We make field equipment for search teams and rangers and sell it through dealers. We need a folding-arm camera quadcopter that one person carries in a rucksack.

1. Volume is 3,000 a year. Works cost is at most 1,400 euros, without the camera module and radio.
2. Mass ready to fly: 1.93 kg. The camera is the only payload.
3. Hover for 0.7 h on about 250 W. The battery must suit our 21.6 V lithium chargers.
4. In gusts, total thrust must reach 1.8 times the weight.
5. It folds by hand, with no loose parts, into a pocket of 480 x 310 x 170 mm.
6. It carries our approved camera module: 56 g, 35 wide, 49 high and 39 mm deep, with four M2 threads on a 24 x 32 mm pattern in its back. Its thermal and daylight lenses need windows of 18 and 8 mm, 22 mm apart.
7. The camera looks from straight down to 30 degrees above the horizon, and stays level while the aircraft banks 30 degrees.
8. It senses obstacles ahead and the ground below.
9. It carries our mesh radio: 47 x 35 x 14 mm, 40 g, 5 W, two aerial ports. Reach is 4 km in open country.
10. It works in showers and dust, up to 40 °C, and lands on rough ground.
11. The battery changes without tools, and removing it cuts all power. Dealers replace an arm or the camera mount with hand tools and no soldering.

We assemble, wire and flight-test in-house, and have a small machine shop. Our suppliers cover composites, plastics and rubber, castings and forgings, sheet metal, turned parts, extrusions, springs, circuit boards and battery packs.

## Design

**What 1.93 kg has to lift**

Mass and hover time pull against each other, so I start with the rotors and the battery. At 1.93 kg each rotor hovers on 4.7 N. I choose 12-inch rotors (305 mm). Ten-inch ones would fold smaller, but hover power goes roughly as one over the diameter, so they cost about a fifth more and some 7 minutes. Fourteen-inch ones would leave no gap at the 356 mm between front and rear motors; mine leave about 50 mm.

A 450 rpm/V outrunner gives 60 / (2π × 450) = 0.021 N m per ampere, so a 10 A limit gives the 0.2 N m that full thrust needs. That is 11.2 N a rotor at 7,800 rpm, or 44.8 N in all.

For energy I compare pouch cells with 18650 cans. Twelve cans of 3.6 V and 4 Ah hold 173 Wh and weigh 12 × 48 = 576 g. Pouches at 200 Wh/kg would weigh about 865 g. The cans win, six in series and two in parallel, which is 21.6 V.

**Folding past the shoulders**

The camera hangs in the nose between two shoulders, whose tops stand 79 mm above the ground. The rear arms fold forward along the hull and must pass over them. A straight arm, 16 mm deep, on a hinge at 66 mm would run into the shoulder. So the arms are gull-winged: they rise steeply from low hinges and put the motor seats 51 mm above the hinge base. The folded rear arm then clears the shoulder by more than 20 mm. The front arms fold back outside the rear ones, and each pair turns 120 degrees.

Carbon tubes with bonded ends would be lighter. But 12,000 arms a year would each need bonding, and the cost aim rules that out. I mould the arms in 30% glass-filled nylon as channels open below, 15 mm wide with 1.8 mm walls. Diagonal ribs keep the channel from twisting, and the motor leads lie inside. Full thrust bends the root with 11.2 N × 0.186 m = 2.1 N m, about 16 MPa where the rear arm's channel is shallowest.

Each hinge turns on a hardened steel pin in a die-cast aluminium block. Two plain bushes about 22 mm apart take that moment as 100 N each. The pin's flatted shank sees about 130 MPa. A locking knob could be forgotten or lost, so a spring presses two face cams together and holds the arm both open and folded. The spring is squeezed from 15 to 10.3 mm and gives about 110 N. The ramp rises 4.1 mm per radian, so the cams hold 110 × 0.0041 = 0.45 N m before friction. The rotor's reaction about the same axis is 0.2 N m at most.

The blocks sit on ribbed seats in a glass-filled nylon tray, whose beams run from hinge to hinge. Each block's heel lies in a pocket and takes the prying off its two M3 screws.

The blades fold too. Each pulls with about 320 N at full speed. Its eye, 16 mm across and 4 mm thick round a 5.2 mm hole, has 43 mm² there, so the pull alone makes about 7 MPa. Lift's bending, the peak at the hole and fatigue still have to be added.

With one screw spacing for all, a propeller of the wrong hand could be screwed on, and would flip the aircraft at take-off. So clockwise hubs and their motors have their two screws 14 mm apart, and the others 12 mm. A wrong hub's holes then miss the threads by 1 mm on each side, where the fit has only 0.15 mm of play. One casting, drilled in two ways, makes both hubs; the price is a second motor version.

**Holding the camera level and still**

The aircraft itself can turn to pan, so a third gimbal motor would only add mass. I use two direct-drive motors, roll behind the head and pitch beside it. The head stands 11 mm to one side of the roll axis, so that it balances the pitch motor on the other. With some 150 g held within 2 mm of an axis, full thrust asks 0.15 × 21 × 0.002 = 0.006 N m. The motors are rated at 0.025. The overhung head loads the roll bearings with 3.2 N × 50 mm / 4.5 mm, about 35 N, which is little beside the static rating of some 270 N of an 8 x 12 mm ball bearing.

A bent aluminium sheet joins the two motors. The head's shells are die-cast, and the cups, shafts and housings are turned because bearings and magnets need true seats. The cradle is held by four hollow silicone dampers. I estimate that it swings at 20 Hz, against 85 Hz from hovering rotors.

**A battery that is also the landing gear**

A battery inside the hull would need a door, and the aircraft would need legs. Under the belly it does both jobs: the aircraft lands on it, and the head stays more than 20 mm above flat ground in any pose. The pack slides 14 mm along three pairs of rails, and two squeezed latches release it. Flared fins centre it first. Two 20 A blades for each pole carry the current, so pulling the pack isolates everything. Its shells are flame-retardant polycarbonate.

**Heat, rain and wires**

The computer sits under a finned sink and a ducted fan. The radio gets its own sink in the tail. Mesh stands behind the vents, a lip inside the seam and a kerb round the battery connector. The aerials hang in feet under the front motors, away from the boards. Each shoulder holds one camera looking forward and one looking down.

Three leads run under each arm, loop round the hinge and plug in under the top cover. A front arm's aerial cable ends in a screwed SMA plug. The camera's wires pass through both hollow gimbal shafts.

**Making 3,000 a year**

The large shells are injection-moulded, which asks for draft and even walls of 1.2 to 1.5 mm. Covers are PC-ABS. The 12,000 hinge blocks are die-cast, with only bores and threads cut afterwards, and the cams are metal-injection moulded. Damper brackets and heat sinks are sliced from extrusions, and copper cell strips are stamped. Motors, bearings, radio, cameras, fan and cells are bought.

Arms are built complete with hinge and motor. The nose pan and the lower boards go on the tray first, then arms, computer board, shoulder lids, gimbal, top cover, belly plate and propellers. For service, the cover's eight screws come out. A front arm's leads run under the computer board, and the belly plate's edge overlaps a rear arm's screw, so that board or plate comes off too. An arm then leaves with two screws and its plugs, and the gimbal with two screws, its lead and two dampers that click out of the tray.

**Against the brief**

- Mass: missed. I estimate 2.12 kg with wiring, about 10% over. Some 190 g must come out of the tray, shells and arms; how to do that without a softer tray, and at what cost, has to be worked out.
- Hover: missed at that mass. Power rises to 250 × (2.12 / 1.93)^1.5 = 288 W, and 173 Wh lasts 0.6 h. Even at 1.93 kg a pack run flat lasts 173 / 250 = 0.69 h, just short, so it needs cells of more capacity too; the power is still to be checked in flight. If the weight stays, is 0.6 h enough for you? Charger voltage: met, 21.6 V; whether your chargers' plugs fit the pack's blade socket, presence contact included, I have to ask you.
- Thrust: met in bursts, 44.8 / 20.8 = 2.15 times the weight. The current for it is allowed for 2 s; then the pack is held to 24 A. For longer gusts it's missed: 1.8 times takes 288 × 1.8^1.5 = 695 W, or 32 A, so the cells must give more current.
- Folded size: met, about 430 x 280 x 152 mm, with nothing loose.
- Camera module: the head is built round it, with 36.4 x 54.4 mm inside at its widest for its 35 x 49. Its corners must be cut back for the head's screws, and it must narrow toward the lenses, as drawn; your module's drawing has to confirm that. View: met, 90 degrees of pitch and 35 of roll each way, with hard stops 3 degrees beyond. Straight down is lost while the aircraft brakes nose-up; for that the pitch stops must allow more than 93 degrees.
- Obstacle sensing and 4 km reach: to be tested.
- Showers and dust: missed. Neither hull nor pack is sealed, and water among live cells can start a fire. It has to be worked out how to wall the sliding latches off from the cells, seal every other opening in the pack, those for its keys and screws too, and let gas out through a vent. Then the aircraft still has to be tested in spray and dust.
- 40 °C: to be tested. I expect the radio's case to reach about 82 °C; if its maker allows less, the sink must grow. How hot the cells get is still to be worked out.
- Rough ground: to be tested.
- Battery change and isolation: met. Arm and camera mount replacement: met.
- Cost: not costed; it has to be priced against your 1,400 euros. Moulded arms, cast blocks and sliced extrusions serve it.

Two weak spots remain. The plastic tray gives, and I estimate that the front motors rise 4 mm at full thrust; if the flight control can't bear that, the beams must be deepened. The gimbal motors are bonded, so a faulty one means a new gimbal.

The lighter parts, the cells of more capacity and current, the wider pitch stops and the pack's inner walls, seals and vent are not in the model that follows. The pack holds up its release; so does the weight, unless you accept it as it is.

design.py (build123d, millimetres) builds the pieces and their assembly, and ends with product, the parts list, where each made piece names the folder of its shop programs. Its other words: bodies: what moves as one, the first standing still; joins: how the copies of a body hold; joints: a tree, each at 0 in the pose drawn; flexible: thin and springy; stops: copies that meet at the end of a range; followers: pushed along until they touch; springs: their two ends; order: each copy with the way it comes from, and how far; show: about six seconds of the product at work; bends: pressed aside as the other moves; yearly: how many are made in a year; spec: the ratings, loads, sizes and flows of such a product; drives: what moves each axis; tools: tool points with their payload; balances: it walks, flies, swims or balances; harnesses: wires and cables with their ends, holds and runs, cut to length. Part 1 of 4:

FILE: design.py
"""Folding camera quadcopter: four gull-wing arms, a two-axis nose gimbal and a belly battery.

The nose points to -y, so +x is the aircraft's left; z = 0 is the battery's base.
"""
import math
from functools import cache
from typing import NamedTuple

from build123d import *


# ---------------------------------------------------------------- general
WALL = 1.5  # moulded shells
RIB = 1  # at its tip
DRAFT = 1
RIB_DRAFT = 0.6
CAST_DRAFT = 2
SHUT_OFF = 4  # where a mould's halves meet steel on steel
CORNER_R, ROOT_R = WALL / 2, RIB / 2  # inside corners between walls, and at the roots of ribs
SEAM_GAP = 0.3
BOSS_D, PILOT_D, CLEAR_D, WELL_D = 4.4, 1.85, 2.5, 4.8  # for 2.2 mm thread-forming screws
PILOT_DEPTH = 6
BOARD_T, BOARD_R = 1.6, 2

# ---------------------------------------------------------------- body
# A facet is a point on it, and the heading and rise of its outward normal.
BELLY_Z, SEAM_Z, ROOF_Z = 48.3, 60, 102
FLOOR_Z = BELLY_Z + WALL
NOSE_Y, FRONT_Y = -179, -97
TAIL_Y = 150
WAIST_X, WING_X, WING_Z = 52, 80, 79.5
BLEND = 2
HULL_PLAN = ((WAIST_X, 0, 0), (WAIST_X, 114, 26), (0, TAIL_Y, 90))  # tail corners
WING_PLAN = ((0, FRONT_Y, -90), (WING_X, 0, 0), (WING_X, -92, 20), (70, -64, 45), (0, -36, 90))
HULL_BELOW = ((0, -60, 0, -90, 0), (0, 0, BELLY_Z, 0, -90), (48, 0, BELLY_Z, 0, -45))
WING_BELOW = ((0, 0, BELLY_Z, 0, -90), (77, 0, BELLY_Z, 0, -35))
KEEL_Z = 40  # the shoulders' undersides run on under the front hinges
KEEL = ((0, 0, KEEL_Z, 0, -90), (74, 0, KEEL_Z, 0, -42), (42.6, 0, BELLY_Z, 180, -DRAFT), (0, -66, KEEL_Z, 90, -55))
HULL_ABOVE = ((0, FRONT_Y, SEAM_Z, -90, DRAFT), (0, 0, ROOF_Z, 0, 90), (33, 0, ROOF_Z, 0, 48), (WAIST_X, 0, 69, 0, 19),
              (0, 72, ROOF_Z, 90, 80), (0, TAIL_Y, 72, 90, 40), (WAIST_X, 114, 68, 26, 30))
FLANK, STERN = HULL_ABOVE[3], HULL_ABOVE[5]
WING_ABOVE = ((0, 0, WING_Z, 0, 90), (70, -64, 70, 45, 40))
SPONSON = ((74.5, 86, SEAM_Z, 0, -12), (74.5, 79, SEAM_Z, -64, -3), (74.5, 94, SEAM_Z, 52, -3), (0, 68, SEAM_Z, -90, -3), (0, 112, SEAM_Z, 90, -3),
           (42, 0, 0, 180, 0), (0, 0, BELLY_Z, 0, -90), (62, 0, BELLY_Z, 0, -48))
SHOULDER_X = 62.5
SHOULDER_PLAN = ((0, NOSE_Y, -90), (76, NOSE_Y, -3), (49, NOSE_Y, 183))
SHOULDER_ABOVE = ((0, NOSE_Y, 72, -90, 85), (49, NOSE_Y, 64, 180, 45), (0, FRONT_Y + 10, 0, 90, 0))
SHOULDER_SHUT = ((WING_X, FRONT_Y, SEAM_Z, 20, SHUT_OFF), (0, FRONT_Y + 5, SEAM_Z, 90, SHUT_OFF))  # the inner edge of a lid's open end leans
CHIN = (64.5, -161, 39.5, -90, -79)
SHOULDER_BELOW = ((0, NOSE_Y, 51, -90, -57), CHIN, (0, -134, 34.3, 90, -81), (54, 0, 36, 180, -48), (73.5, 0, 35, 0, -45),
                  (77.5, -140, 40, 10, -30), (0, FRONT_Y - SEAM_GAP, SEAM_Z, 90, -DRAFT))
BRIDGE_Y, BRIDGE_Z = -131, 41.5
BRIDGE = ((0, BRIDGE_Y, SEAM_Z, -90, -4), (0, FRONT_Y - SEAM_GAP, SEAM_Z, 90, -DRAFT), (0, 0, BRIDGE_Z, 0, -90), (58, 0, 0, 0, 0))
BRIDGE_END = tuple((x + 2 * WALL - RIB, y, SEAM_Z, heading - 180, -RIB_DRAFT) for x, y, heading in SHOULDER_PLAN[2:])  # a wall closes each shoulder
NOTCH_X, NOTCH_TOP_X, NOTCH_Z = 28, 39.5, 44.5  # in the bridge, for the gimbal's swing and its dampers' sag
TONGUE_X, TONGUE_Y = 42, -61  # the nose pan's floor runs on under the chassis
HOOD_OPENING = ((42.1, SEAM_Z - 1), (40.4, 90), (31.5, ROOF_Z - 3.5))  # its sides lean 3 degrees, where the mould shuts
BAY_X, BULKHEAD_Y, BULKHEAD_Z = 42, -75, 82  # gimbal bay
BEAM_T, REAR_BEAMS_Y = 2, (93.7, 102)  # the beams run from hinge to hinge
KEEL_RIB_X, KEEL_RIB_Y = 53.5, -63  # along and across each keel
LEAD_NOTCH_W, LEAD_NOTCH_Z = 16, 67  # the gimbal's lead crosses the bulkhead here
WINDOW_W, WINDOW_H, WINDOW_Z, PANE_T = 19, 10.5, 58.3, 1
DOWN_WINDOW_D, DOWN_WINDOW_AT, DOWN_HOLE_D, DOWN_RECESS = 19, 13, 7, 0.5
EYE_S, EYE_L, EYE_BOARD, EYE_PLAY = 8.5, 5, 11, 0.1  # obstacle cameras
NOSE_SCREWS = ((38, -91), (34, -67))  # each also mirrored
SHOULDER_SCREWS = ((69, -124), (55, -106))
SHOULDER_JOINT_Z = 47
COVER_SCREWS = ((48, -88), (46, -35), (39, 47.5), (32, 132))  # a pair at each hinge, so that the cover stiffens the tray
COVER_REGISTER_Y, COVER_SLOT = COVER_SCREWS[2][1], (3.3, 2.7)  # this pair of wells locates the cover; the others are slotted
WELL_LIP_Z, WELL_LIP_W = 77, 4  # where a well runs out through the steep flank, its lip is cut back to a blunt edge
BELLY_SCREWS, BELLY_BOSS_H = ((45.5, -42), (45.5, 48), (45.5, 116)), 8
CAMERA_WAY_X = 64  # the shoulder cameras' leads pass the cover's front wall here
GROMMETS = ((60, -54, 45), (WAIST_X, 59, 0))  # x, y and heading of the front and rear lead entries
GROMMET_HOLE, GROMMET_BORE, GROMMET_D, GROMMET_LIP = 8, 4, 12, 1.8
COAX_Y, COAX_PLUG_S, COAX_PLUG_Z, COAX_FERRULE = -105, 6, 11.5, 6  # the aerials' plugs lie in the shoulders' seam
COAX_LEAN = 25  # toward the hinge
SMA_D, SMA_PITCH, SMA_HEX, SMA_FROM, SMA_TO = 6.35, 25.4 / 36, 8, 3, 7  # SMA, 1/4-36 UNS
VENT_W, VENT_PITCH = 2.4, 5
INLET_MESH, OUTLET_MESH, MESH_T, OUTLET_Y = (28, 28), (48, 18), 0.2, 142.5  # water-repellent mesh behind the vents
LIP_H, LIP_IN = 1.5, 2.15  # a lip stands inside the hull's seam
PORT_Y, PORT_Z, PORT_W, PORT_H = -15.5, 74.3, 28, 7  # for the memory card and the USB plug
DRAINS = ((58, 84), (46.2, 15), (50, -70))  # beside the battery

# ---------------------------------------------------------------- arms
MOTOR_X, MOTOR_Y = 227.5, 178
MOTOR_TILT = 3  # inward, along the arm
SEAT_Z = 51  # motor seat above the barrel's base
ARM_W, ARM_WALL, ARM_CHAMFER = 15, 1.8, 2.5
FOLD = 120


class Build(NamedTuple):
    """What front and rear arms differ in. Lines are (along, up) from the hinge; clips and braces are places along the arm."""
    name: str
    ahead: int
    length: float
    sweep: float
    base_z: float
    top: tuple
    bottom: tuple
    pod_d: float
    rim: float
    clips: tuple
    braces: tuple
    screw: int  # length of the module's two M3 screws


FRONT = Build("Front", -1, 175, 36, 59.5, ((7, 14.5), (67, 52), (155, 56.3)), ((17, 0), (69, 36), (129, 38.5), (155, 41.5)), 45, 7.5, (38, 76, 103), (48, 63, 89, 116, 131), 16)
REAR = Build("Rear", 1, 186, 30, 66, ((7, 12), (75, 51.5), (167, 54.8)), ((11, 0), (72, 36), (120, 38), (167, 42)), 43, 6, (38, 81, 110), (48, 58, 68, 90, 100, 120, 130, 140, 150), 12)
KNEE_R = 25
POD_FLOOR, GUSSET_L, GUSSET_SPREAD = 2.5, 27, 21
BRACE_RISE = 3.5  # above the clips' seats, clear of the leads
CHEEK_X, CHEEK_L, CHEEK_GAP, ROOT_RIB_X = 13, 8, 9, 24  # the walls are doubled where they meet the stops
CLIP_L, CLIP_WALL, CLIP_SEAT = 8, 1, 3.6  # the seat lies this far above the arm's lower edge
LEAD_D, LEAD_Y, CLIP_SCREW_Y, LEAD_R, COAX_X = 4.4, 2.3, -3.2, 13, 12.5
FOOT_RING_H, FOOT_L, FOOT_TOP_D, FOOT_TIP_D, FOOT_LEAN, FOOT_SLANT, FOOT_WALL = 11, 48, 32, 21, 4, 18, 1.3
FOOT_SCREW_R, FOOT_SCREW_ANGLES, FOOT_JOINT = 18.7, (0, 112, -112), 6.5
AERIAL_TOP, AERIAL_L, AERIAL_W, AERIAL_T = 16, 37, 12, 1

# ---------------------------------------------------------------- fold hinges, inside
BARREL_D, BARREL_H, BARREL_BORE, BARREL_FLOOR = 20, 23.5, 13.2, 3
BUSH_BORE, BUSH_D, BUSH_L, BUSH_FLANGE, BUSH_T = 6, 8, 4, 12, 1
BLOCK_T, BLOCK_BOSS_D, BLOCK_BOSS_H = 5, 12, 7
BLOCK_SCREW_U, BLOCK_SCREW_V = -18, 8
HEEL_U, HEEL_W = -31, 9  # the block's heel lies in a pocket of the chassis, and takes the prying off its screws
SEAT_BOSS_D, SEAT_RELIEF = 9.4, 0.3  # the seat's ribs lie this far under the faces that the block bears on
SEAT_TIES = {"Front": ((-90, 7, 6), (20, 7, 6)), "Rear": ((52, 7, 6), (90, 6.5, SEAT_BOSS_D))}  # heading, reach and width, from the outer and the inner boss
SEAT_CORE_AT, SEAT_CORE, SEAT_CORE_DEPTH = (47, 92.1), (6.5, 2), 7  # cores out the knot between a rear hinge's inner boss and its beam
STOP_D, STOP_H, STOP_R = 5.5, 6, 17
PIN_HEAD_D, PIN_HEAD_H, PIN_HEAD_FLATS, PIN_TIP_D, PIN_GROOVE_D = 9, 1.5, 6.8, 4, 3.2
PIN_PRESS, PIN_PLAY, KEY_PLAY, CAP_PRESS = 0.03, 0.04, 0.08, 0.1
PIN_KEY_D, PIN_FLATS, PIN_KEY_FROM, PIN_KEY_TO, PIN_CLIP_Z, PIN_END = 5.8, 4.4, 3.3, 20, 24.6, 26.4
CAM_D, CAM_T, SLIDER_BORE, SLIDER_T = 12.4, 2, 6.1, 2.5
SPLINE_R, SPLINE_W, SPLINE_PLAY, SPLINE_ANGLES = 8, 2.4, 0.2, (65, 115)  # four ears of the sliding cam run in the barrel's grooves
LOBE_IN, LOBE_OUT, LOBE_H, LOBE_TOP, LOBE_RAMP = 3.6, 5.8, 1.8, 45, 25  # the last two in degrees
SPRING_D, SPRING_WIRE, SPRING_COILS, SPRING_FREE = 12, 1.6, 2.5, 15  # 110 N on the cams holds the arm with 0.7 N m
CAP_Z, CAP_D = 20.6, 18.6
SMALL_BUSH = (PIN_TIP_D, 5.5, 4, 9.5, 0.75)  # bore, outside, length and flange; in the hinge caps, and round the wires in the gimbal's shafts
CAM_RISE = LOBE_H * (LOBE_TOP + LOBE_RAMP - FOLD / 2) / LOBE_RAMP  # 10 degrees of ramp are left at both ends of the fold
SLIDER_Z = PIN_KEY_FROM + CAM_T + CAM_RISE + LOBE_H + SLIDER_T
SPRING_L = CAP_Z - SLIDER_Z

# ---------------------------------------------------------------- rotors
BELL_D, BELL_FROM, BELL_TO, MOTOR_H, BELL_TOP_D = 37, 6, 17.5, 24.5, 20
STATOR_D, STATOR_FROM, STATOR_H, STATOR_TEETH, MAGNETS = 31, 8, 8, 12, 14
MOTOR_BEARING, MOTOR_BEARINGS_Z = (4, 9, 4), (1.8, 13)  # 684
MOTOR_PCD = 19  # four M3 on the 19 mm circle of 28 and 31 mm motors
PROP_PILOT_D, PROP_SCREW_R, CLOCKWISE_SCREW_R = 5, 6, 7  # so that no propeller fits a motor of the other hand
PROP_D = 305
HUB_D, HUB_T, HUB_W, HUB_NECK_D, HUB_CAP_T = 19.5, 3, 12, 5.5, 2.5
PIVOT_R, PIVOT_D, PIVOT_H, PIVOT_PLAY = 11.5, 5, 4.7, 0.2
SCALLOP_D = 6.2  # in the cap, over the hub's screws
WASHER_D, WASHER_T = 9, 0.1  # a wave washer presses each blade up against the cap
ROOT_D, ROOT_T, BLADE_SWING = 16, 4, (-108, 116)  # each blade pulls with 320 N at full thrust
# along the blade from its pivot: chord, pitch angle, thickness
BLADE = ((0.5, 14, 0, 3.8), (8, 14, 1, 3.8), (17, 17, 12, 3.4), (28, 24, 21, 2.8), (45, 29, 18, 2.3), (70, 27, 13, 2), (100, 21.5, 9.5, 1.6),
         (122, 16, 8, 1.4), (134, 11.5, 7.5, 1.3), (PROP_D / 2 - PIVOT_R, 6, 7, 1.2))
BLADE_EDGE, BLADE_CAMBER = 0.8, 0.04

# ---------------------------------------------------------------- gimbal
HEAD_X, HEAD_Y, GIMBAL_Z = -11, -168, 70.5
PITCH_BACK = 3.5  # the pitch axis lies where the head balances
PITCH_Y = HEAD_Y + PITCH_BACK
HEAD_FRONT, HEAD_SEAM, HEAD_BACK, HEAD_WALL = -23, 16, 22, 1.3
HEAD_W, HEAD_H = 39, 57
HEAD_FACETS = ((HEAD_W / 2, HEAD_SEAM, 0, -1.5, 0), (0, HEAD_SEAM, HEAD_H / 2, -90, 86), (0, HEAD_SEAM, -HEAD_H / 2, -90, -86),
               (HEAD_W / 2 - 2, HEAD_SEAM, HEAD_H / 2, -12, 44), (HEAD_W / 2 - 2, HEAD_SEAM, -HEAD_H / 2, -12, -44),
               (15.5, HEAD_FRONT, 0, -35, 0), (0, HEAD_FRONT, 0, -90, 0))
HEAD_EAR = ((25, HEAD_SEAM, 0, -22, 0), (0, HEAD_SEAM, HEAD_H / 2 + 1, -90, 75), (25, HEAD_SEAM, 21, -20, -55), (14, HEAD_SEAM, 0, 200, 0), (0, 2, 0, -90, 0))
HEAD_PAD_X, HEAD_PAD_D = 21, 26
HEAD_SCREW = (11, 24.8)
OVAL_W, OVAL_H = 25.5, 44
THERMAL_Z, THERMAL_D, DAYLIGHT_Z, DAYLIGHT_D = 9.5, 18, -12.5, 8
LENS_HOODS = ((THERMAL_Z, THERMAL_D, 4), (DAYLIGHT_Z, DAYLIGHT_D, 2))  # height, window and depth
CORE_W, CORE_H, CORE_SCREW = 35, 49, (12, 16)
CUP_D, CUP_BORE, CUP_H, CUP_FLOOR, CUP_PCD = 32, 29.6, 9.8, 2.5, 19
CUP_SPIGOT_D, CUP_SEAT_D = 10.4, 10.5
HOUSING_D, HOUSING_BORE, HOUSING_FROM, HOUSING_FLOOR, HOUSING_TO, HOUSING_PCD = 34, 25, 10.5, 12, 16.5, 29.5
TUBE_D, TUBE_FROM = 14, 4.4
ROLL_SWING, PITCH_SWING, OVERRUN = 35, 90, 3  # degrees each way, and on to the hard stops
CREST_D, CREST_FROM = 13.8, 2.8  # a crest on the tube's end stops pins in the cup, so that no hand wrings the wires
STOP_PIN_D, STOP_PIN_L, STOP_PIN_R = 2, 4, 6.5  # ISO 8752
GIMBAL_STATOR = (5.5, 9)
GIMBAL_BEARING, BOND_PLAY = (8, 12, 3.5), 0.03  # MR128
BEARING_LAND = 1  # between the outer rings only: the inner rings are bonded under 10 N, which preloads the pair back to back
GIMBAL_BEARINGS_Z = (TUBE_FROM, TUBE_FROM + GIMBAL_BEARING[2] + BEARING_LAND)
SNAP_RING_Z, SNAP_WIRE = GIMBAL_BEARINGS_Z[1] + GIMBAL_BEARING[2], 0.8
SHAFT_D, SHAFT_BORE, SHAFT_COLLAR_D, SHAFT_PILOT, SHAFT_END = 8, 5.5, 9.2, 1.5, 15
SHAFT_PRESS, SHAFT_MOUTH, SHAFT_GROOVE = 0.03, 0.5, (7.2, 0.9)  # the groove is for a DIN 7993 A 8 ring, which has no lugs
HOUSING_SCREWS, LEAD_SLOT_W = (60, 180, 300), 4  # degrees from the lead slot
LINK_T, LINK_W, LINK_R, LINK_OPENING, ROLL_Y = 2.5, 18, 12, 22, -123  # the link's back
LINK_ROLL_D = 26
LINK_CAP_H, LINK_CAP_TOP_D = 4.5, 24
CRADLE_T = 3.5
CRADLE_Y = ROLL_Y + HOUSING_TO
CRADLE_OUTLINE = ((22, 52), (36, 57), (51, 68.8), (54, 72), (44, 82), (27, 84), (22, 89))
DAMPER_TIP, DAMPER_LEAN, DAMPER_Y = (64, 93.5), 40, -171
DAMPER_L, DAMPER_D, DAMPER_NECK_D, DAMPER_GRIP, DAMPER_TAIL = 10, 10, 4.2, 2, 12
DAMPER_FOOT_D, DAMPER_WALL = 7, 0.9  # hollow, and open at the foot
REAR_DAMPER = (30, -91)
BRACKET_L, BRACKET_X, BRACKET_FOOT_W, BRACKET_Z, BRACKET_TOP = 12, 67.5, 10, 74, 79.5

# ---------------------------------------------------------------- battery
BATTERY_W, BATTERY_H, BATTERY_FROM, BATTERY_TO = 81, 46, -47, 131
BATTERY_BASE_W, BATTERY_CHAMFER_RISE, BATTERY_SEAM = 58.5, 33, 40.1
FLANK_WALL = 1.2  # leaves the largest cells 0.35 mm a side
CELL_D, CELL_L, CELL_PITCH, CELL_Z = 18.4, 65, 19.55, 11  # flat-topped 18650 cells
CELL_CAP_D, CELL_RING_T = 9.5, 0.3  # a paper ring covers the can's rim round the plus cap
CELLS_FROM, STRIP_T, STRIP_W, TAP_W = -18, 0.3, 10, 2.5  # 3 mm2 of copper carry the pack's current; the taps only sense and balance
BANK_GAP, LINK_FOLD_Z, TAB_X, TAP_ASIDE, TAB_SLOT = 2.4, 37.4, 26, 8, 1
HOLDER_X, HOLDER_T, HOLDER_IN, PACK_BOARD_Z, PACK_BOARD_T = 34.5, 2, 1, 38.9, 1
TRAY_W, TRAY_T, TRAY_RIBS_Y = 66, 1, (-22, -6.5, 2.5, 22)  # the middle ribs stand under the socket's ends
BATTERY_SCREWS, BATTERY_JOINT_Z = ((22, -38), (22, 123)), 18
LUGS_Y, LUG_L, LUG_X, LUG_T = (-28, 22, 62), 12, 43, 1.8
RAIL_PLAY, BATTERY_STROKE = 0.25, 14
GUIDES_Y, GUIDE_FLARE, GUIDE_LOW, LEAD_IN = (3, 84.5), 2.5, 38.5, 0.8  # flared fins centre the pack before it reaches the hooks
GUARD_Y, GUARD_X = 88.5, 45  # a rib ahead of each latch
KEYS, KEY_H, KEYPAD_T = ((-8, 8), (6, 14)), 3.4, 0.8  # place and width of the power key and of the lamps' window
LATCH_Y, LATCH_L, LATCH_X, LATCH_LOW, LATCH_STROKE = 102, 22, 49.5, 28, 3
LATCH_STEM_W, LATCH_TAIL_X, HOOK_X, HOOK_W, HOOK_BITE = 9, 28, 31, 4, 2
LATCH_SPRING_D, LATCH_SPRING_WIRE, LATCH_SPRING_L, LATCH_SPRING_FREE = 4, 0.5, 12, 16
CONNECTOR_Y, CONNECTOR_W, CONNECTOR_L = 8, 26, 9  # where the blade connector's halves meet
SOCKET_TOP, SOCKET_SLOT, CONTACT_Z, CONTACT_Y, CONTACT_T = 55.3, 2.6, 52.8, 2, 0.3  # each blade floats 1 mm each way in its slot, between two leaves
BLADES_L = (6.5, 6.5, 5, 4, 6, 6)  # the short presence blade meets last, and stays in its contact over the latched pack's play

# ---------------------------------------------------------------- electronics
POWER_AT, POWER_SIZE, POWER_HOLES, MOTOR_SOCKET_X = (0, 9, 58.5), (90, 66), (24, 58), 25
COMPUTER_AT, COMPUTER_SIZE, COMPUTER_HOLES = (0, -39, 71), (70, 60), ((12.5, -26.5), (12.5, 10.5))
COMPUTER_TONGUE = (25, 8.5, 47, 38)  # right, front, left and back; it reaches to the service port
MODULE_SIZE, MODULE_Y = (24, 26, 2.5), -8
PAD_FREE, PAD_T = 2, 1.5  # the gap pad is squeezed by a quarter
FLIGHT_AT, FLIGHT_SIZE, FLIGHT_PATTERN = (0, 72, 60), 40, 30.5  # the usual 30.5 mm stack pattern
NAVIGATION_AT, NAVIGATION_SIZE, NAVIGATION_PATTERN = (0, 42, 92), 40, 32
COMPASS_AT, COMPASS_SIZE, COMPASS_HOLES = (-55.5, -127, 46), (12, 27), ((0, -11), (0, 11))  # in the shoulder, far from the battery's current and the pitch motor
DRIVER_SIZE, DRIVER_HOLES, DRIVER_STAND, DRIVER_OPENING = (46, 35), (39, 28), 2, 8
PACK_SIZE, PACK_TONGUE_W, BLADES_X, BLADE_SLOT = (68, 139), 30, (-10, -6, -2, 2, 6, 10), (1, 3.4)
RADIO_AT, RADIO_SIZE, RADIO_HOLES = (0, 122, 55), (47, 35, 14), (41, 29)
RADIO_PAD_AT, RADIO_PAD_S, RADIO_PAD_FREE, RADIO_PAD_T = (16, 119), 15, 4, 3  # on the flats of the radio's lid; the gap clears its U.FL plugs, 2.5 high
RADIO_SINK_Y, RADIO_SINK_W, RADIO_SINK_L, RADIO_SINK_BASE, RADIO_SINK_H, RADIO_SINK_SCREW_X = 108.5, 72, 37, 2, 14, 32
RADIO_FINS, RADIO_FIN_T, RADIO_FIN_PITCH = 7, 1, 7.5  # wide apart, as the air in the tail hardly moves
SINK_L, SINK_W, SINK_BASE, SINK_H, SINK_SCREW_X = 30, 40, 2.5, 9, 17.3
SINK_FINS = ((2, 1.2), (6.2, 1.2), (12, 4.6))  # place and thickness; the thick ones take the fan's screws
FAN_S, FAN_T, FAN_P, FAN_BORE, FAN_HUB = 30, 10, 24, 27.6, 16


# ================================================================ shapes that many pieces use
UP = (Align.CENTER, Align.CENTER, Align.MIN)
DOWN = (Align.CENTER, Align.CENTER, Align.MAX)
CUT = Mode.SUBTRACT


def sin(degrees):
    return math.sin(math.radians(degrees))


def cos(degrees):
    return math.cos(math.radians(degrees))


def tan(degrees):
    return math.tan(math.radians(degrees))


def paired(places):
    """Places on the left, each followed by its mirror image."""
    return [(side * x, *rest) for x, *rest in places for side in (1, -1)]


def symmetric(half):
    """A closed outline from its +x half."""
    return [*half, *((-x, y) for x, y in reversed(half))]


def corners(width, length):
    return paired(((width / 2, -length / 2), (width / 2, length / 2)))


def facet(x, y, z, heading, rise):
    return Plane((x, y, z), x_dir=(-sin(heading), cos(heading), 0), z_dir=(cos(rise) * cos(heading), cos(rise) * sin(heading), sin(rise)))


def both_sides(facets):
    return (*facets, *((-x, y, z, 180 - heading, rise) for x, y, z, heading, rise in facets if x))


def from_seam(plan, way):
    """The drafted walls that run up (1) or down (-1) from a plan at the seam."""
    return (*((x, y, SEAM_Z, heading, way * DRAFT) for x, y, heading in plan), (0, 0, SEAM_Z - way * 8, 0, -way * 90))


@cache
def faceted(facets, wall=0, blend=BLEND):
    """A block trimmed to its facets, edges blended; with a wall, the room inside it."""
    with BuildPart() as block:
        Box(600, 600, 600)
        for f in facets:
            split(bisect_by=facet(*f).offset(-wall), keep=Keep.BOTTOM)
        if blend > wall:
            fillet(block.edges(), blend - wall)
    return block.part


@cache
def hollow(facets, wall):
    """The room inside a faceted block, its corners rounded."""
    with BuildPart() as room:
        add(faceted(facets, wall + CORNER_R, 0))
        offset(amount=CORNER_R)
    return room.part


def taper(x, y, root, tip, d, draft=RIB_DRAFT):
    """A boss or core pin along z, d across at its tip and wider toward its root."""
    with BuildPart() as cone:
        with Locations(Plane((x, y, tip), z_dir=(0, 0, root - tip))):
            Cone(d / 2, d / 2 + abs(root - tip) * tan(draft), abs(root - tip), align=UP)
    return cone.part


def wedge(x, y, root, tip, width, length, turn=0, draft=RIB_DRAFT):
    """A rib, pad or core blade along z, width by length at its tip and larger toward its root."""
    with BuildPart() as block:
        with BuildSketch(Plane((x, y, tip), x_dir=(cos(turn), sin(turn), 0), z_dir=(0, 0, 1)).offset(root - tip)):
            Rectangle(*(size + 2 * abs(root - tip) * tan(draft) for size in (width, length)))
        extrude(amount=abs(tip - root), dir=(0, 0, tip - root), taper=draft)
    return block.part


def prism(outline, plane, start, end):
    """An outline on a plane, extruded from start to end along its normal."""
    with BuildPart() as block:
        with BuildSketch(plane.offset(start)):
            with BuildLine():
                Polyline(*outline, close=True)
            make_face()
        extrude(amount=end - start, dir=plane.z_dir)
    return block.part


def turned(*profile, holes=()):
    """A (radius, z) profile revolved about z, with (places, diameter) patterns of through holes."""
    with BuildPart() as body:
        with BuildSketch(Plane.XZ):
            with BuildLine():
                Polyline(*profile, close=True)
            make_face()
        revolve(axis=Axis.Z)
        for places, d in holes:
            with Locations(*places):
                Hole(d / 2)
    return body.part


def ring(bore, d, start, end):
    return turned((bore / 2, start), (d / 2, start), (d / 2, end), (bore / 2, end))


def drill(d, depth):
    """A drilled hole along z, with its 118 degree point."""
    return turned((0, -0.5), (d / 2, -0.5), (d / 2, depth), (0, depth + 0.3 * d))


def tapped(d, core, depth, drilled):
    """A blind thread along z, and the tapping drill's hole beyond it."""
    return turned((0, 0), (d / 2, 0), (d / 2, depth), (core / 2, depth), (core / 2, drilled), (0, drilled + 0.3 * core))


def reflected(shape, plane=Plane.YZ):
    with BuildPart() as image:
        add(shape)
        mirror(about=plane, mode=Mode.REPLACE)
    return image.part


def inside_corners(part, room, floors=()):
    """The sharp hollow edges of a part that lie in a room. Level ones on flat faces count only at the heights of floors, so not on the tops of ribs."""
    sides = {}
    for face in part.faces():
        for edge in face.edges():
            sides.setdefault(edge, []).append(face.normal_at(edge @ 0.5))
    return [edge for edge, normals in sides.items() if normals[0].cross(normals[-1]).dot(edge % 0.5) < -sin(5) and any(solid.is_inside(edge @ 0.5) for solid in room.solids())
            and (all(abs(normal.Z) < cos(1) for normal in normals) or any(abs((edge @ 0.5).Z - z) < 0.01 for z in floors))]


# ================================================================ outer bodies
@cache
def chassis_body(wall=0):
    sponson = faceted((*SPONSON, (0, 0, SEAM_Z + 6, 0, 90)), wall, 0)
    keel = faceted(from_seam(WING_PLAN, -1) + KEEL, wall, 0)
    with BuildPart() as body:
        add(faceted(both_sides(from_seam(HULL_PLAN, -1) + HULL_BELOW), wall, 0))
        add(faceted(both_sides(from_seam(WING_PLAN, -1) + WING_BELOW), wall, 0))
        add([sponson, reflected(sponson), keel, reflected(keel)])
    return body.part


@cache
def cover_body(wall=0):
    with BuildPart() as body:
        add([faceted(both_sides(from_seam(plan, 1) + above), wall, max(WALL, wall + CORNER_R)) for plan, above in ((HULL_PLAN, HULL_ABOVE), (WING_PLAN, WING_ABOVE))])
    return body.part


def shoulder_body(wall=0):
    return faceted(from_seam(SHOULDER_PLAN, 1) + SHOULDER_ABOVE + (SHOULDER_SHUT if wall else ()), wall)


@cache
def nose_body(wall=0):
    shoulder, bridge = from_seam(SHOULDER_PLAN, -1) + SHOULDER_BELOW, both_sides((*BRIDGE, (0, 0, SEAM_Z + 4, 0, 90)))
    with BuildPart() as body:
        add(hollow(shoulder, wall) if wall else faceted(shoulder, 0, WALL))
        mirror(about=Plane.YZ)
        add(hollow(bridge + both_sides(BRIDGE_END), wall) if wall else faceted(bridge, 0, 0))
    return body.part


def battery_body(wall=0):
    flank = BATTERY_W / 2 + max(wall - FLANK_WALL, 0)
    return faceted(both_sides(((flank, 0, BATTERY_H, 0, -DRAFT), (BATTERY_BASE_W / 2, 0, 0, 0, -BATTERY_CHAMFER_RISE), (0, 0, 0, 0, -90),
                               (0, BATTERY_FROM, 0, -90, -DRAFT), (0, BATTERY_TO, 0, 90, -DRAFT), (0, 0, BATTERY_H + 6, 0, 90))), wall)


def head_body(wall=0):
    return faceted(both_sides((*HEAD_FACETS, (0, HEAD_SEAM + 4, 0, 90, 0))), wall)


def motor_seat(arm):
    """The motor's mounting face in its arm's frame."""
    return Location((arm.length, 0, SEAT_Z), (0, -MOTOR_TILT, 0))


def height_on(line, x):
    """Height and slope of a line of points at x; it runs straight on past its ends."""
    (x0, z0), (x1, z1) = next((pair for pair in zip(line, line[1:]) if x <= pair[1][0]), line[-2:])
    return z0 + (x - x0) * (z1 - z0) / (x1 - x0), math.degrees(math.atan2(z1 - z0, x1 - x0))


@cache
def below_arm(arm):
    """All that lies under the arm's lower edge."""
    line = [(-60, 0), *arm.bottom, (arm.length + 70, arm.bottom[-1][1])]
    with BuildPart() as space:
        with BuildSketch(Plane.XZ) as side:
            Polygon((-60, -40), (line[-1][0], -40), *reversed(line), align=None)
            fillet([v for v in side.vertices() if arm.bottom[0][0] + 1 < v.X < arm.bottom[-1][0] - 1], KNEE_R / 2)
        extrude(amount=70, both=True)
    return space.part


@cache
def arm_beam(arm, wall=0):
    """The gull-wing beam: a chamfered section swept along the arm's top line. With a wall, its cable channel."""
    start, end = (BARREL_D / 2 + 0.3, arm.top[-1][0] + 1) if wall else (arm.top[0][0] - 2, arm.top[-1][0])
    crown, slope = ARM_W / 2 - ARM_CHAMFER - wall / 2, height_on(arm.top, 0)[1]
    with BuildPart() as beam:
        with BuildLine(Plane.XZ) as spine:
            FilletPolyline([(x, height_on(arm.top, x)[0]) for x in (-15, arm.top[1][0], arm.length)], radius=KNEE_R)
        with BuildSketch(Plane((-15, 0, height_on(arm.top, -15)[0]), x_dir=(0, 1, 0), z_dir=(cos(slope), 0, sin(slope)))):
            Polygon(*symmetric(((crown + 5, 2 - KNEE_R), (crown + 5, -wall - 5), (crown, -wall))), align=None)
        sweep(path=spine.line)
        for side in (facet(0, ARM_W / 2 - wall, arm.bottom[1][1], 90, DRAFT), facet(0, wall - ARM_W / 2, arm.bottom[1][1], -90, DRAFT),
                     facet(start, 0, 0, 180, DRAFT), facet(end, 0, SEAT_Z, 0, DRAFT if wall else -4)):
            split(bisect_by=side, keep=Keep.BOTTOM)
        if not wall:
            add(below_arm(arm), mode=CUT)
    return beam.part


def pod_body(arm):
    """The motor's seat; in front, its underside is stepped to enter the foot."""
    r = arm.pod_d / 2
    under = ((r - 3, -POD_FLOOR), (r - 1.65, -1.8), (r - 1.5, 0)) if arm is FRONT else ((r - 0.9, -POD_FLOOR), (r - 0.2, -1.8))
    return turned((0, -POD_FLOOR), *under, (r, 0), (r - arm.rim * tan(MOTOR_TILT + DRAFT), arm.rim), (0, arm.rim))


def pod_gussets(arm):
    """A rear arm's side walls run on under the motor's seat, spreading past its screws."""
    x, z = arm.bottom[-1]
    with BuildPart() as gussets:
        for side in (1, -1):
            start = Vector(x - 2.5, side * (ARM_W / 2 - 1.4))
            middle = start + Vector(cos(GUSSET_SPREAD), side * sin(GUSSET_SPREAD)) * GUSSET_L / 2
            add(wedge(middle.X, middle.Y, SEAT_Z, z - 1, GUSSET_L, ARM_WALL, side * GUSSET_SPREAD, DRAFT))
        split(bisect_by=Plane(motor_seat(arm)).offset(-1), keep=Keep.BOTTOM)
        split(bisect_by=facet(x, 0, z + 0.4, 0, -79), keep=Keep.BOTTOM)
    return gussets.part


@cache
def foot_body(wall=0):
    """Ring and leaning cone under a front motor, in the motor's frame."""
    tip = Plane((-FOOT_LEAN, 0, -FOOT_RING_H - FOOT_L + 2), z_dir=(-sin(FOOT_SLANT), 0, -cos(FOOT_SLANT)))
    with BuildPart() as body:
        for share in (-0.1, 1.1):
            with BuildSketch(Plane((-FOOT_LEAN * share, 0, -FOOT_RING_H - FOOT_L * share))):
                Circle((FOOT_TOP_D + (FOOT_TIP_D - FOOT_TOP_D) * share) / 2 - wall)
        loft(ruled=True)
        split(bisect_by=tip.offset(-wall), keep=Keep.BOTTOM)
        fillet(body.faces().sort_by(Axis.Z)[0].edges(), 4 - wall)
        add(taper(0, 0, wall - SEAM_GAP, wall - FOOT_RING_H, FRONT.pod_d - 2 * wall, DRAFT))
    return body.part


# ================================================================ where the arms and the gimbal's joints stand
class Station(NamedTuple):
    """One arm on the body. hand is 1 where it folds anticlockwise, seen from above."""
    name: str
    arm: Build
    side: int
    hand: int
    place: Location
    block: Location


def station(arm, side):
    heading = 90 - side * (90 - arm.ahead * arm.sweep)
    x, y = side * MOTOR_X - arm.length * cos(heading), arm.ahead * MOTOR_Y - arm.length * sin(heading)
    hand = -side * arm.ahead
    return Station(f"{arm.name} {'left' if side > 0 else 'right'}", arm, side, hand, Location((x, y, arm.base_z), (0, 0, heading)),
                   Location((x, y, arm.base_z - BUSH_T), (0, 0, heading + hand * FOLD / 2)))


def point(place, x=0, y=0, z=0):
    return [round(v, 4) for v in (place * Pos(x, y, z)).position]


def way(place, x=0, y=0, z=1):
    return [round(v, 6) for v in (place * Pos(x, y, z)).position - place.position]


def around(radius, angles):
    return [(radius * cos(a), radius * sin(a)) for a in angles]


def shifted(centre, places):
    return [(centre[0] + x, centre[1] + y) for x, y in places]


def clip_seat(arm, x):
    z, slope = height_on(arm.bottom, x)
    return Location((x, 0, z), (0, -slope, 0)) * Pos(0, 0, CLIP_SEAT)


STATIONS = [station(arm, side) for arm in (FRONT, REAR) for side in (1, -1)]
BLOCK_SCREWS = [(BLOCK_SCREW_U, v, -BLOCK_T) for v in (BLOCK_SCREW_V, -BLOCK_SCREW_V)]
STOP_ANGLE = FOLD / 2 + math.degrees(math.asin((ARM_W / 2 + FRONT.bottom[1][1] * tan(DRAFT) + STOP_D / 2 + (STOP_H - BUSH_T) * tan(CAST_DRAFT)) / STOP_R))
MOTOR_SCREWS = around(MOTOR_PCD / 2, range(45, 360, 90))
FOOT_SCREWS = around(FOOT_SCREW_R, FOOT_SCREW_ANGLES)
GROMMET_SEATS = [facet(side * x, y, SEAM_Z, 90 - side * (90 - heading), 0).location for x, y, heading in GROMMETS for side in (1, -1)]
COAX_SEATS = [facet(side * (x + (y - COAX_Y) * tan(heading)), COAX_Y, SEAM_Z, 90 - side * (90 - heading), 0).location for x, y, heading in SHOULDER_PLAN[1:2] for side in (1, -1)]
COAX_PLUGS = [seat * Rot(0, 0, -side * COAX_LEAN) for seat, side in zip(COAX_SEATS, (1, -1))]
DOWN_WINDOWS = [facet(side * CHIN[0], *CHIN[1:]).location * Pos(0, -DOWN_WINDOW_AT, 0) for side in (1, -1)]
FORWARD_WINDOWS = [Pos(x, NOSE_Y + WALL + PANE_T + 0.1, WINDOW_Z) * Rot(90, 0, 0) for x in (SHOULDER_X, -SHOULDER_X)]
EYES = [*(place * Pos(0, 0, -1.2) for place in FORWARD_WINDOWS), *(place * Pos(0, 0, -WALL) for place in DOWN_WINDOWS)]
POWER_SCREWS = shifted(POWER_AT, corners(*POWER_HOLES))
COMPUTER_SCREWS = shifted(COMPUTER_AT, paired(COMPUTER_HOLES))
FLIGHT_SCREWS = shifted(FLIGHT_AT, corners(FLIGHT_PATTERN, FLIGHT_PATTERN))
NAVIGATION_SCREWS = shifted(NAVIGATION_AT, corners(NAVIGATION_PATTERN, NAVIGATION_PATTERN))
RADIO_SCREWS = shifted(RADIO_AT, corners(*RADIO_HOLES))
RADIO_TOP = RADIO_AT[2] + RADIO_SIZE[2]
RADIO_SINK_AT = (0, RADIO_SINK_Y, RADIO_TOP + RADIO_PAD_T)
RADIO_SINK_HOLES = paired([(RADIO_SINK_SCREW_X, RADIO_PAD_AT[1] - RADIO_SINK_Y)])  # in line with the pads
RADIO_SINK_SCREWS = shifted(RADIO_SINK_AT, RADIO_SINK_HOLES)
FAN_SCREWS = [(k * FAN_P / 2, k * FAN_P / 2) for k in (1, -1)]
ISOLATOR_LIP = 1.4  # the flight controller's grommets

HEAD = Location((HEAD_X, HEAD_Y, GIMBAL_Z))
HEAD_PAD = Plane((HEAD_PAD_X, PITCH_BACK, 0), x_dir=(0, 1, 0), z_dir=(1, 0, 0)).location
PITCH = HEAD * HEAD_PAD
ROLL = Plane((0, ROLL_Y, GIMBAL_Z), x_dir=(0, 0, 1), z_dir=(0, 1, 0)).location
CRADLE = Plane.XZ.offset(-CRADLE_Y).location
CUP_SCREWS = around(CUP_PCD / 2, (30, 150, 270))
STOP_PINS = {swing: around(STOP_PIN_R, sorted({swing - PITCH_SWING, PITCH_SWING - swing})) for swing in (ROLL_SWING, PITCH_SWING)}
PIN_HOLES = STOP_PINS[ROLL_SWING] + STOP_PINS[PITCH_SWING]
CREST_X = STOP_PIN_R * cos(PITCH_SWING + OVERRUN) - STOP_PIN_D / 2
STATOR_SCREWS = around(HOUSING_PCD / 2, HOUSING_SCREWS)
STATOR_LEAD = (0, 10)
FRONT_DAMPERS = [Location((side * DAMPER_TIP[0], DAMPER_Y, DAMPER_TIP[1]), (0, side * DAMPER_LEAN, 0)) * Pos(0, 0, -DAMPER_TAIL) for side in (1, -1)]
REAR_DAMPERS = [Pos(x, y, BELLY_Z + 2 * DAMPER_GRIP + DAMPER_L) for x, y in paired([REAR_DAMPER])]

UPPER_CELL_Z = CELL_Z + CELL_PITCH * sin(60)
SIDE_CELLS = ((CELL_PITCH, CELL_Z), (1.5 * CELL_PITCH, UPPER_CELL_Z))
MIDDLE_CELLS = paired([(CELL_PITCH / 2, UPPER_CELL_Z)])
BANKS_Y = (CELLS_FROM, CELLS_FROM + CELL_L + BANK_GAP)
PACK_Y, STRIPS_Y = BANKS_Y[1] - BANK_GAP / 2, BANK_GAP / 2 + CELL_L + STRIP_T / 2  # the middle of the cell block, and from there to its end strips
LINK_X, LINK_TAP_Y = SIDE_CELLS[1][0], (BANK_GAP - STRIP_T) / 2
TAB_TOP, TRAY_Z = PACK_BOARD_Z + PACK_BOARD_T + 1, UPPER_CELL_Z + CELL_D / 2
END_SLOT_Y, MID_SLOT_Y = (y - (TAB_SLOT - STRIP_T) / 2 for y in (STRIPS_Y, LINK_TAP_Y))  # each tab lies against its slot's outer side
POWER_TABS = [(-TAB_X, -END_SLOT_Y), (TAB_X, END_SLOT_Y)]
PACK_TAPS = [(TAP_ASIDE - LINK_X, MID_SLOT_Y), (-TAB_X, END_SLOT_Y), (-TAP_ASIDE, -MID_SLOT_Y), (TAB_X, -END_SLOT_Y), (LINK_X - TAP_ASIDE, -MID_SLOT_Y)]  # from minus to plus
KEYPAD_Y = BATTERY_TO + BATTERY_H * tan(DRAFT) - WALL - 0.2  # inside the lid's rear wall
PACK_END = KEYPAD_Y - KEYPAD_T - 0.2 - PACK_Y
PLUG_Y, SOCKET_Y = CONNECTOR_Y - CONNECTOR_L / 2 - POWER_AT[1], CONNECTOR_Y + CONNECTOR_L / 2 - PACK_Y  # each on its board
LID_Z = BATTERY_H - WALL
LATCH_Z = (BATTERY_SEAM + LID_Z) / 2


# ================================================================ body
def boss(x, y, root, tip):
    """A post with the pilot hole of a thread-forming screw."""
    with BuildPart() as post:
        add(taper(x, y, root, tip, BOSS_D))
        with Locations(Plane((x, y, tip), z_dir=(0, 0, tip - root))):
            CounterSinkHole(PILOT_D / 2, PILOT_D / 2 + 0.3, PILOT_DEPTH, 90)
    return post.part


def tower(x, y, seat):
    """A lid's screw well; its foot fits over the boss that ends at seat."""
    with BuildPart() as well:
        add(taper(x, y, ROOF_Z + 2, seat - 1, WELL_D + 2 * RIB + 0.2))
        with Locations((x, y, seat)):
            Cylinder(BOSS_D / 2 + 0.15, 1, align=DOWN, mode=CUT)
            Cylinder(CLEAR_D / 2, WALL, align=UP, mode=CUT)
    return well.part


def slotted_tower(x, y, seat):
    """A screw well that stands flat on its boss; its hole is long, as mouldings of two materials shrink unlike."""
    with BuildPart() as well:
        add(taper(x, y, ROOF_Z + 2, seat, WELL_D + 2 * RIB + 0.2))
        with BuildSketch(Plane((x, y, seat))):
            SlotOverall(*COVER_SLOT, rotation=90)
        extrude(amount=WALL, mode=CUT)
    return well.part


def well_pins(screws, seat):
    return [taper(x, y, ROOF_Z + 4, seat + WALL, WELL_D) for x, y in screws]


def seam_pin(pin, end):
    """A core pin that lies along z in a seam, cut off at end by two faces that lean away from the seam, where the mould shuts."""
    with BuildPart() as steel:
        add(pin)
        for lean in (SHUT_OFF, -SHUT_OFF):
            split(bisect_by=Plane((0, 0, end), z_dir=(0, sin(lean), cos(lean))), keep=Keep.BOTTOM)
    return steel.part


def grommet_holes():
    return [seat * seam_pin(turned((0, -4), (GROMMET_HOLE / 2, -4), (GROMMET_HOLE / 2, 4), (0, 4)), 2) for seat in GROMMET_SEATS]


def chassis_notches():
    """The gimbal bay's mouth, and room for the hinge blocks."""
    return [wedge(0, FRONT_Y, SEAM_Z + 1, FLOOR_Z, 2 * BAY_X - 3, 6, draft=3),
            *(taper(*point(s.block)[:2], SEAM_Z + 1, s.block.position.Z - BLOCK_T - 0.2, 2 * STOP_R + 5, 3) for s in STATIONS[:2]),
            *(wedge(*point(s.block, 4)[:2], SEAM_Z + 1, SEAM_Z - 4, 22, BLOCK_BOSS_D + 2, s.block.orientation.Z, 3) for s in STATIONS[2:])]


def chassis_wells():
    heads = [point(s.block, u, v, -s.arm.screw) for s in STATIONS for u, v, _ in BLOCK_SCREWS]
    return [taper(x, y, KEEL_Z - 1, z, 6.2, DRAFT) for x, y, z in heads] + [taper(x, y, z - 0.5, SEAM_Z + 0.5, 3.2) for x, y, z in heads]


def block_rib(s, u, v, root, tip, along, across):
    return wedge(*point(s.block, u, v)[:2], root, tip, along, across, s.block.orientation.Z)


def block_seat(s):
    """Under a hinge block: a box of ribs that reaches to its heel, and two bosses for its screws, each tied to the wall or beam beside it."""
    z, length = s.block.position.Z - BLOCK_T - SEAT_RELIEF, BLOCK_SCREW_U - HEEL_U
    foot = SEAT_BOSS_D + 2 * (z - KEEL_Z) * tan(DRAFT)
    with BuildPart() as seat:
        add(block_rib(s, HEEL_U + 0.8 + length / 2, 0, KEEL_Z, z, length, HEEL_W + 3.5))
        add(block_rib(s, HEEL_U + 0.9 + length / 2, 0, z + 1, KEEL_Z, length - 5, HEEL_W), mode=CUT)
        for hand, (heading, reach, width) in zip((-s.hand, s.hand), SEAT_TIES[s.arm.name]):
            x, y, _ = point(s.block, BLOCK_SCREW_U, hand * BLOCK_SCREW_V)
            with BuildSketch(Location((x, y, KEEL_Z), (0, 0, 90 - s.side * (90 - heading)))):
                Circle(foot / 2)
                if width == SEAT_BOSS_D:
                    Rectangle(reach, foot, align=(Align.MIN, Align.CENTER))
            extrude(amount=z - KEEL_Z, taper=DRAFT)
            if width < SEAT_BOSS_D:
                add(wedge(x + s.side * reach / 2 * cos(heading), y + reach / 2 * sin(heading), KEEL_Z, z, reach, width, s.side * heading))
    return seat.part


def block_pads(s):
    """What stands up from a hinge's seat: the faces that the block bears on, and a cheek on each side of its heel."""
    z = s.block.position.Z - BLOCK_T
    return [*(taper(*point(s.block, *screw)[:2], z - 1, z, SEAT_BOSS_D - 0.4, DRAFT) for screw in BLOCK_SCREWS), block_rib(s, HEEL_U + 2.1, 0, z - 1, z, 2.2, HEEL_W + 2),
            *(block_rib(s, HEEL_U + 4.5, hand * (HEEL_W / 2 + 0.85), z - SEAT_RELIEF, z + 3, 6, 1.4) for hand in (1, -1))]


def seam_lips(inward, root, top, thickness):
    """Ribs that run along inside the hull's flanks and tail."""
    places = [(*point(facet(x, y, 0, heading, 0).location, along, 0, -inward)[:2], heading, length) for (x, y, heading), along, length in zip(HULL_PLAN, (11, 22, 0), (82, 28, 60))]
    return [wedge(side * x, y, root, top, thickness, length, side * heading) for x, y, heading, length in places for side in ((1, -1) if x else (1,))]


def rear_beams():
    return [wedge(0, y, BELLY_Z + WALL / 2, SEAM_Z - SEAT_RELIEF, 2 * WING_X, BEAM_T + 0.4) for y in REAR_BEAMS_Y]

def chassis_corners(part):
    """Those still sharp inside the tray."""
    return [edge for edge in inside_corners(part, chassis_body(WALL / 3), (KEEL_Z + WALL, FLOOR_Z)) if edge.bounding_box().min.Z < SEAM_Z - 1]


def under_hinge(x, y, z):
    return abs(x) > KEEL_RIB_X and y < KEEL_RIB_Y or abs(x) > WAIST_X and y > 0


def chassis_frame():
    """The tray with its beams, cross ribs and hinge seats, and all corners between them rounded."""
    root, top, low = BELLY_Z + WALL / 2, BULKHEAD_Z - SEAM_GAP, STATIONS[0].block.position.Z - BLOCK_T - SEAT_RELIEF
    bay_x, waist_x = KEEL[2][0] + WALL / cos(DRAFT) - (top - BELLY_Z) * tan(DRAFT), WAIST_X - WALL / cos(DRAFT)
    with BuildPart() as inside:
        add(wedge(0, BULKHEAD_Y, KEEL_Z, top, 2 * WING_X, BEAM_T - 0.4, draft=DRAFT))
        split(bisect_by=Plane.XY.offset(low), keep=Keep.BOTTOM)
        add(rear_beams())
        for side in (1, -1):
            add(wedge(side * 60, KEEL_RIB_Y, KEEL_Z, SEAM_Z - 2.5, 22, 1.6))
            add(wedge(side * KEEL_RIB_X, (FRONT_Y + KEEL_RIB_Y) / 2, KEEL_Z, low, 1.6, KEEL_RIB_Y - FRONT_Y))
            add(wedge(side * (waist_x + WALL / 2), 90, root, SEAM_Z, WALL, 46, draft=DRAFT))
        for s in STATIONS:
            add(block_seat(s))
        add(seam_lips(LIP_IN - 0.25, root, SEAM_Z, RIB + 0.7))
        add(chassis_body(WALL / 3), mode=Mode.INTERSECT)
    with BuildPart() as bay:  # its bulkhead is the front beam, and with the side walls shuts the hull off from the hood's mouth
        add(wedge(0, BULKHEAD_Y, root, top, 118, BEAM_T - 0.4, draft=DRAFT))
        add([wedge(side * (bay_x - 0.6), BULKHEAD_Y - 10.3, root, top, 1.2, 20.6, draft=DRAFT) for side in (1, -1)])
    with BuildPart() as frame:
        add(chassis_body())
        add(chassis_body(WALL), mode=CUT)
        split(bisect_by=Plane.XY.offset(SEAM_Z), keep=Keep.BOTTOM)
        add(inside.part)
        add(bay.part)
        fillet([edge for edge in chassis_corners(frame.part) if not under_hinge(*edge.center())], CORNER_R)
        fillet(chassis_corners(frame.part), ROOT_R)  # the pockets under the hinges are narrow
    return frame.part


@cache
def make_chassis():
    root, opening_to = BELLY_Z + WALL / 2, CONNECTOR_Y + CONNECTOR_L + BATTERY_STROKE
    with BuildPart() as slope:  # the bulkhead's ends fall away under the cover's flanks, and the bay's sides stop short of its front wall
        with Locations((0, BULKHEAD_Y, SEAM_Z - 6)):
            Box(WING_X, 2 * BEAM_T, BULKHEAD_Z, align=(Align.MIN, Align.CENTER, Align.MIN))
        split(bisect_by=facet(BAY_X + 1.5, 0, BULKHEAD_Z, 0, 30), keep=Keep.TOP)
        add(wedge(BAY_X, FRONT_Y, BULKHEAD_Z, SEAM_Z, 8, 4.8))
    with BuildPart() as bosses:
        for screws, z in ((paired(COVER_SCREWS), SEAM_Z), (POWER_SCREWS, POWER_AT[2]), (COMPUTER_SCREWS, COMPUTER_AT[2]),
                          (FLIGHT_SCREWS, FLIGHT_AT[2] - ISOLATOR_LIP), (RADIO_SCREWS, RADIO_AT[2]), (RADIO_SINK_SCREWS, RADIO_SINK_AT[2])):
            add([boss(x, y, root if y > BULKHEAD_Y else KEEL_Z + WALL / 2, z) for x, y in screws])
        add([taper(x, y, root, BELLY_Z + BELLY_BOSS_H, BOSS_D) for x, y in paired(BELLY_SCREWS)])
        add([wedge(x + math.copysign(3.2, x), y, root, BELLY_Z + BELLY_BOSS_H - 0.3, 3.6, 1.6) for x, y in paired(COVER_SCREWS[1:3])])
    with BuildPart() as chassis:
        add(chassis_frame())
        add([wedge(side * 22, (BULKHEAD_Y + REAR_BEAMS_Y[1]) / 2, root, FLOOR_Z + 3.5, RIB, REAR_BEAMS_Y[1] - BULKHEAD_Y) for side in (1, -1)])  # floor ribs
        add(wedge(0, opening_to - 17, root, FLOOR_Z + 2, CONNECTOR_W + 7, 37))  # a kerb keeps water off the battery's connector
        fillet(chassis_corners(chassis.part), ROOT_R)
        add(bosses.part)
        add([*(notch - rear_beams() for notch in chassis_notches()), *grommet_holes(), slope.part, reflected(slope.part),
             wedge(0, BULKHEAD_Y, BULKHEAD_Z, LEAD_NOTCH_Z, LEAD_NOTCH_W, 6, draft=3), wedge(0, opening_to - 17, FLOOR_Z + 3, FLOOR_Z, CONNECTOR_W + 4.6, 34.6)], mode=CUT)
        add([pad for s in STATIONS for pad in block_pads(s)] + seam_lips(LIP_IN, SEAM_Z - 1, SEAM_Z + LIP_H, RIB))
        add([taper(x, y, root, BELLY_Z + DAMPER_GRIP, DAMPER_D + 1) for x, y in paired([REAR_DAMPER])])
        add(chassis_wells(), mode=CUT)
        with BuildSketch(Plane.XY.offset(SEAM_Z)):
            with Locations(*paired([SEAT_CORE_AT])):
                SlotOverall(*SEAT_CORE)
        extrude(amount=-SEAT_CORE_DEPTH, taper=DRAFT, mode=CUT)
        with BuildSketch(Plane.XY.offset(KEEL_Z)):
            with Locations(*paired(BELLY_SCREWS)):
                Circle(PILOT_D / 2)
        extrude(amount=SEAM_Z - KEEL_Z, mode=CUT)
        with BuildSketch(Plane.XY.offset(KEEL_Z)):
            with Locations(*paired(NOSE_SCREWS), *paired(DRAINS)):
                Circle(CLEAR_D / 2)
            with Locations(*paired([REAR_DAMPER])):  # keyholes: the dampers' necks click in from ahead
                Circle(DAMPER_FOOT_D / 2)
                Rectangle(DAMPER_FOOT_D - 1.4, 8, align=(Align.CENTER, Align.MAX))
            with Locations((0, opening_to)):  # the battery's socket stops here, where its lugs are free
                RectangleRounded(CONNECTOR_W + 4, CONNECTOR_L + BATTERY_STROKE + 2, 2, align=(Align.CENTER, Align.MAX))
        extrude(amount=BELLY_Z + DAMPER_GRIP - KEEL_Z, mode=CUT)
    return chassis.part


def cover_notches():
    """The hood's mouth, the ways of the camera leads, and room for the rear hinge blocks."""
    with BuildPart() as mouth:
        add(prism(symmetric(HOOD_OPENING), Plane.XZ, -FRONT_Y - 3, -FRONT_Y + 5))
        split(bisect_by=facet(0, FRONT_Y - 1, ROOF_Z, -90, SHUT_OFF), keep=Keep.BOTTOM)
    return [mouth.part, *(wedge(side * CAMERA_WAY_X, FRONT_Y, SEAM_Z - 1, SEAM_Z + 12, 11, 5, draft=3) for side in (1, -1)),
            *(wedge(side * WAIST_X, 87.5, SEAM_Z - 1, SEAM_Z + BLOCK_T + SEAM_GAP, 5, 40, draft=3) for side in (1, -1))]


def cover_vents():
    """Inlets over the fan and outlets in the tail."""
    return [wedge(k * VENT_PITCH, y, ROOF_Z + 2, z, VENT_W, length, draft=DRAFT)
            for y, z, length, count in ((COMPUTER_AT[1] + MODULE_Y, ROOF_Z - 2 * WALL, 22, 2), (OUTLET_Y, 71, 8, 4)) for k in range(-count, count + 1)]


def port_plug(start, end, grow=0):
    """The service port's outline along x, drafted for its slide, between two depths outside the flank."""
    with BuildPart() as plug:
        with BuildSketch(Plane.YZ.offset(WAIST_X + 2)):
            with Locations((PORT_Y, PORT_Z)):
                RectangleRounded(PORT_W + 2 * grow, PORT_H + 2 * grow, 2 + grow)
        extrude(amount=9, dir=(-1, 0, 0), taper=DRAFT)
        split(bisect_by=facet(*FLANK).offset(start), keep=Keep.TOP)
        split(bisect_by=facet(*FLANK).offset(end), keep=Keep.BOTTOM)
    return plug.part


@cache
def make_port_bung():
    with BuildPart() as bung:
        add([port_plug(0, 1, 0.8), port_plug(-WALL, 0, 0.04), port_plug(-WALL - 0.6, -WALL, 0.45)])  # flange, sealing neck, and a bead behind the wall
        add(port_plug(-WALL - 1, -0.4, -1.3), mode=CUT)
    return bung.part


def cover_corners(part):
    """Those still sharp, but for the slit between each side of the gimbal bay and the flank."""
    return [edge for edge in inside_corners(part, cover_body(-ROOT_R), (ROOF_Z - WALL, WING_Z - WALL, WING_Z))
            if not (RIB / 2 < abs(edge.center().X) - BAY_X < WALL and edge.center().Y < BULKHEAD_Y)]


@cache
def make_top_cover():
    with BuildPart() as duct:  # closes round the fan, which then draws only outside air
        add(wedge(0, COMPUTER_AT[1] + MODULE_Y, ROOF_Z, ROOF_Z - 8, FAN_S + 0.8 + 2 * RIB, FAN_S + 0.8 + 2 * RIB))
        add(wedge(0, COMPUTER_AT[1] + MODULE_Y, ROOF_Z - 9, ROOF_Z + 1, FAN_S + 0.6, FAN_S + 0.6), mode=CUT)
    with BuildPart() as inside:
        add(wedge(0, BULKHEAD_Y, ROOF_Z, BULKHEAD_Z, 2 * WAIST_X, RIB))
        add([wedge(0, y, ROOF_Z, z, 2 * WAIST_X, RIB) for y, z in ((-14, ROOF_Z - 6), (86, ROOF_Z - 9))])
        add([wedge(side * (BAY_X + 0.4), (FRONT_Y + BULKHEAD_Y) / 2, ROOF_Z, BULKHEAD_Z, RIB, BULKHEAD_Y - FRONT_Y) for side in (1, -1)])
        add([wedge(x + math.copysign(9, x), y, ROOF_Z, SEAM_Z + 3, 12, RIB) for x, y in paired(COVER_SCREWS[1:])])  # tie the wells to the flanks
        add(duct.part)
        add(cover_body(WALL / 2), mode=Mode.INTERSECT)
    with BuildPart() as bosses:
        add([(tower if y == COVER_REGISTER_Y else slotted_tower)(x, y, SEAM_Z) for x, y in paired(COVER_SCREWS)])
        add([boss(x, y, ROOF_Z, NAVIGATION_AT[2] + BOARD_T) for x, y in NAVIGATION_SCREWS])
        add(cover_body(WALL / 2), mode=Mode.INTERSECT)
    with BuildPart() as cover:
        add(cover_body())
        add(cover_body(WALL), mode=CUT)
        split(bisect_by=Plane.XY.offset(SEAM_Z), keep=Keep.TOP)
        add(inside.part)
        fillet(cover_corners(cover.part), ROOT_R)
        add(bosses.part)
        add(cover_notches() + grommet_holes(), mode=CUT)
        add(well_pins(paired(COVER_SCREWS), SEAM_Z) + cover_vents() + [port_plug(-WALL - 0.3, 1)], mode=CUT)
        add([wedge(x + math.copysign(WELL_D / 2, x), y, ROOF_Z, WELL_LIP_Z, WELL_LIP_W, WELL_LIP_W, draft=DRAFT) for x, y in paired(COVER_SCREWS[1:2])], mode=CUT)
    return cover.part


def window_notch(x, way_up):
    """Half of a forward window, cut up (1) or down (-1) from the seam."""
    return wedge(x, NOSE_Y, SEAM_Z - way_up, WINDOW_Z + way_up * WINDOW_H / 2, WINDOW_W - 0.5, 4, draft=3)
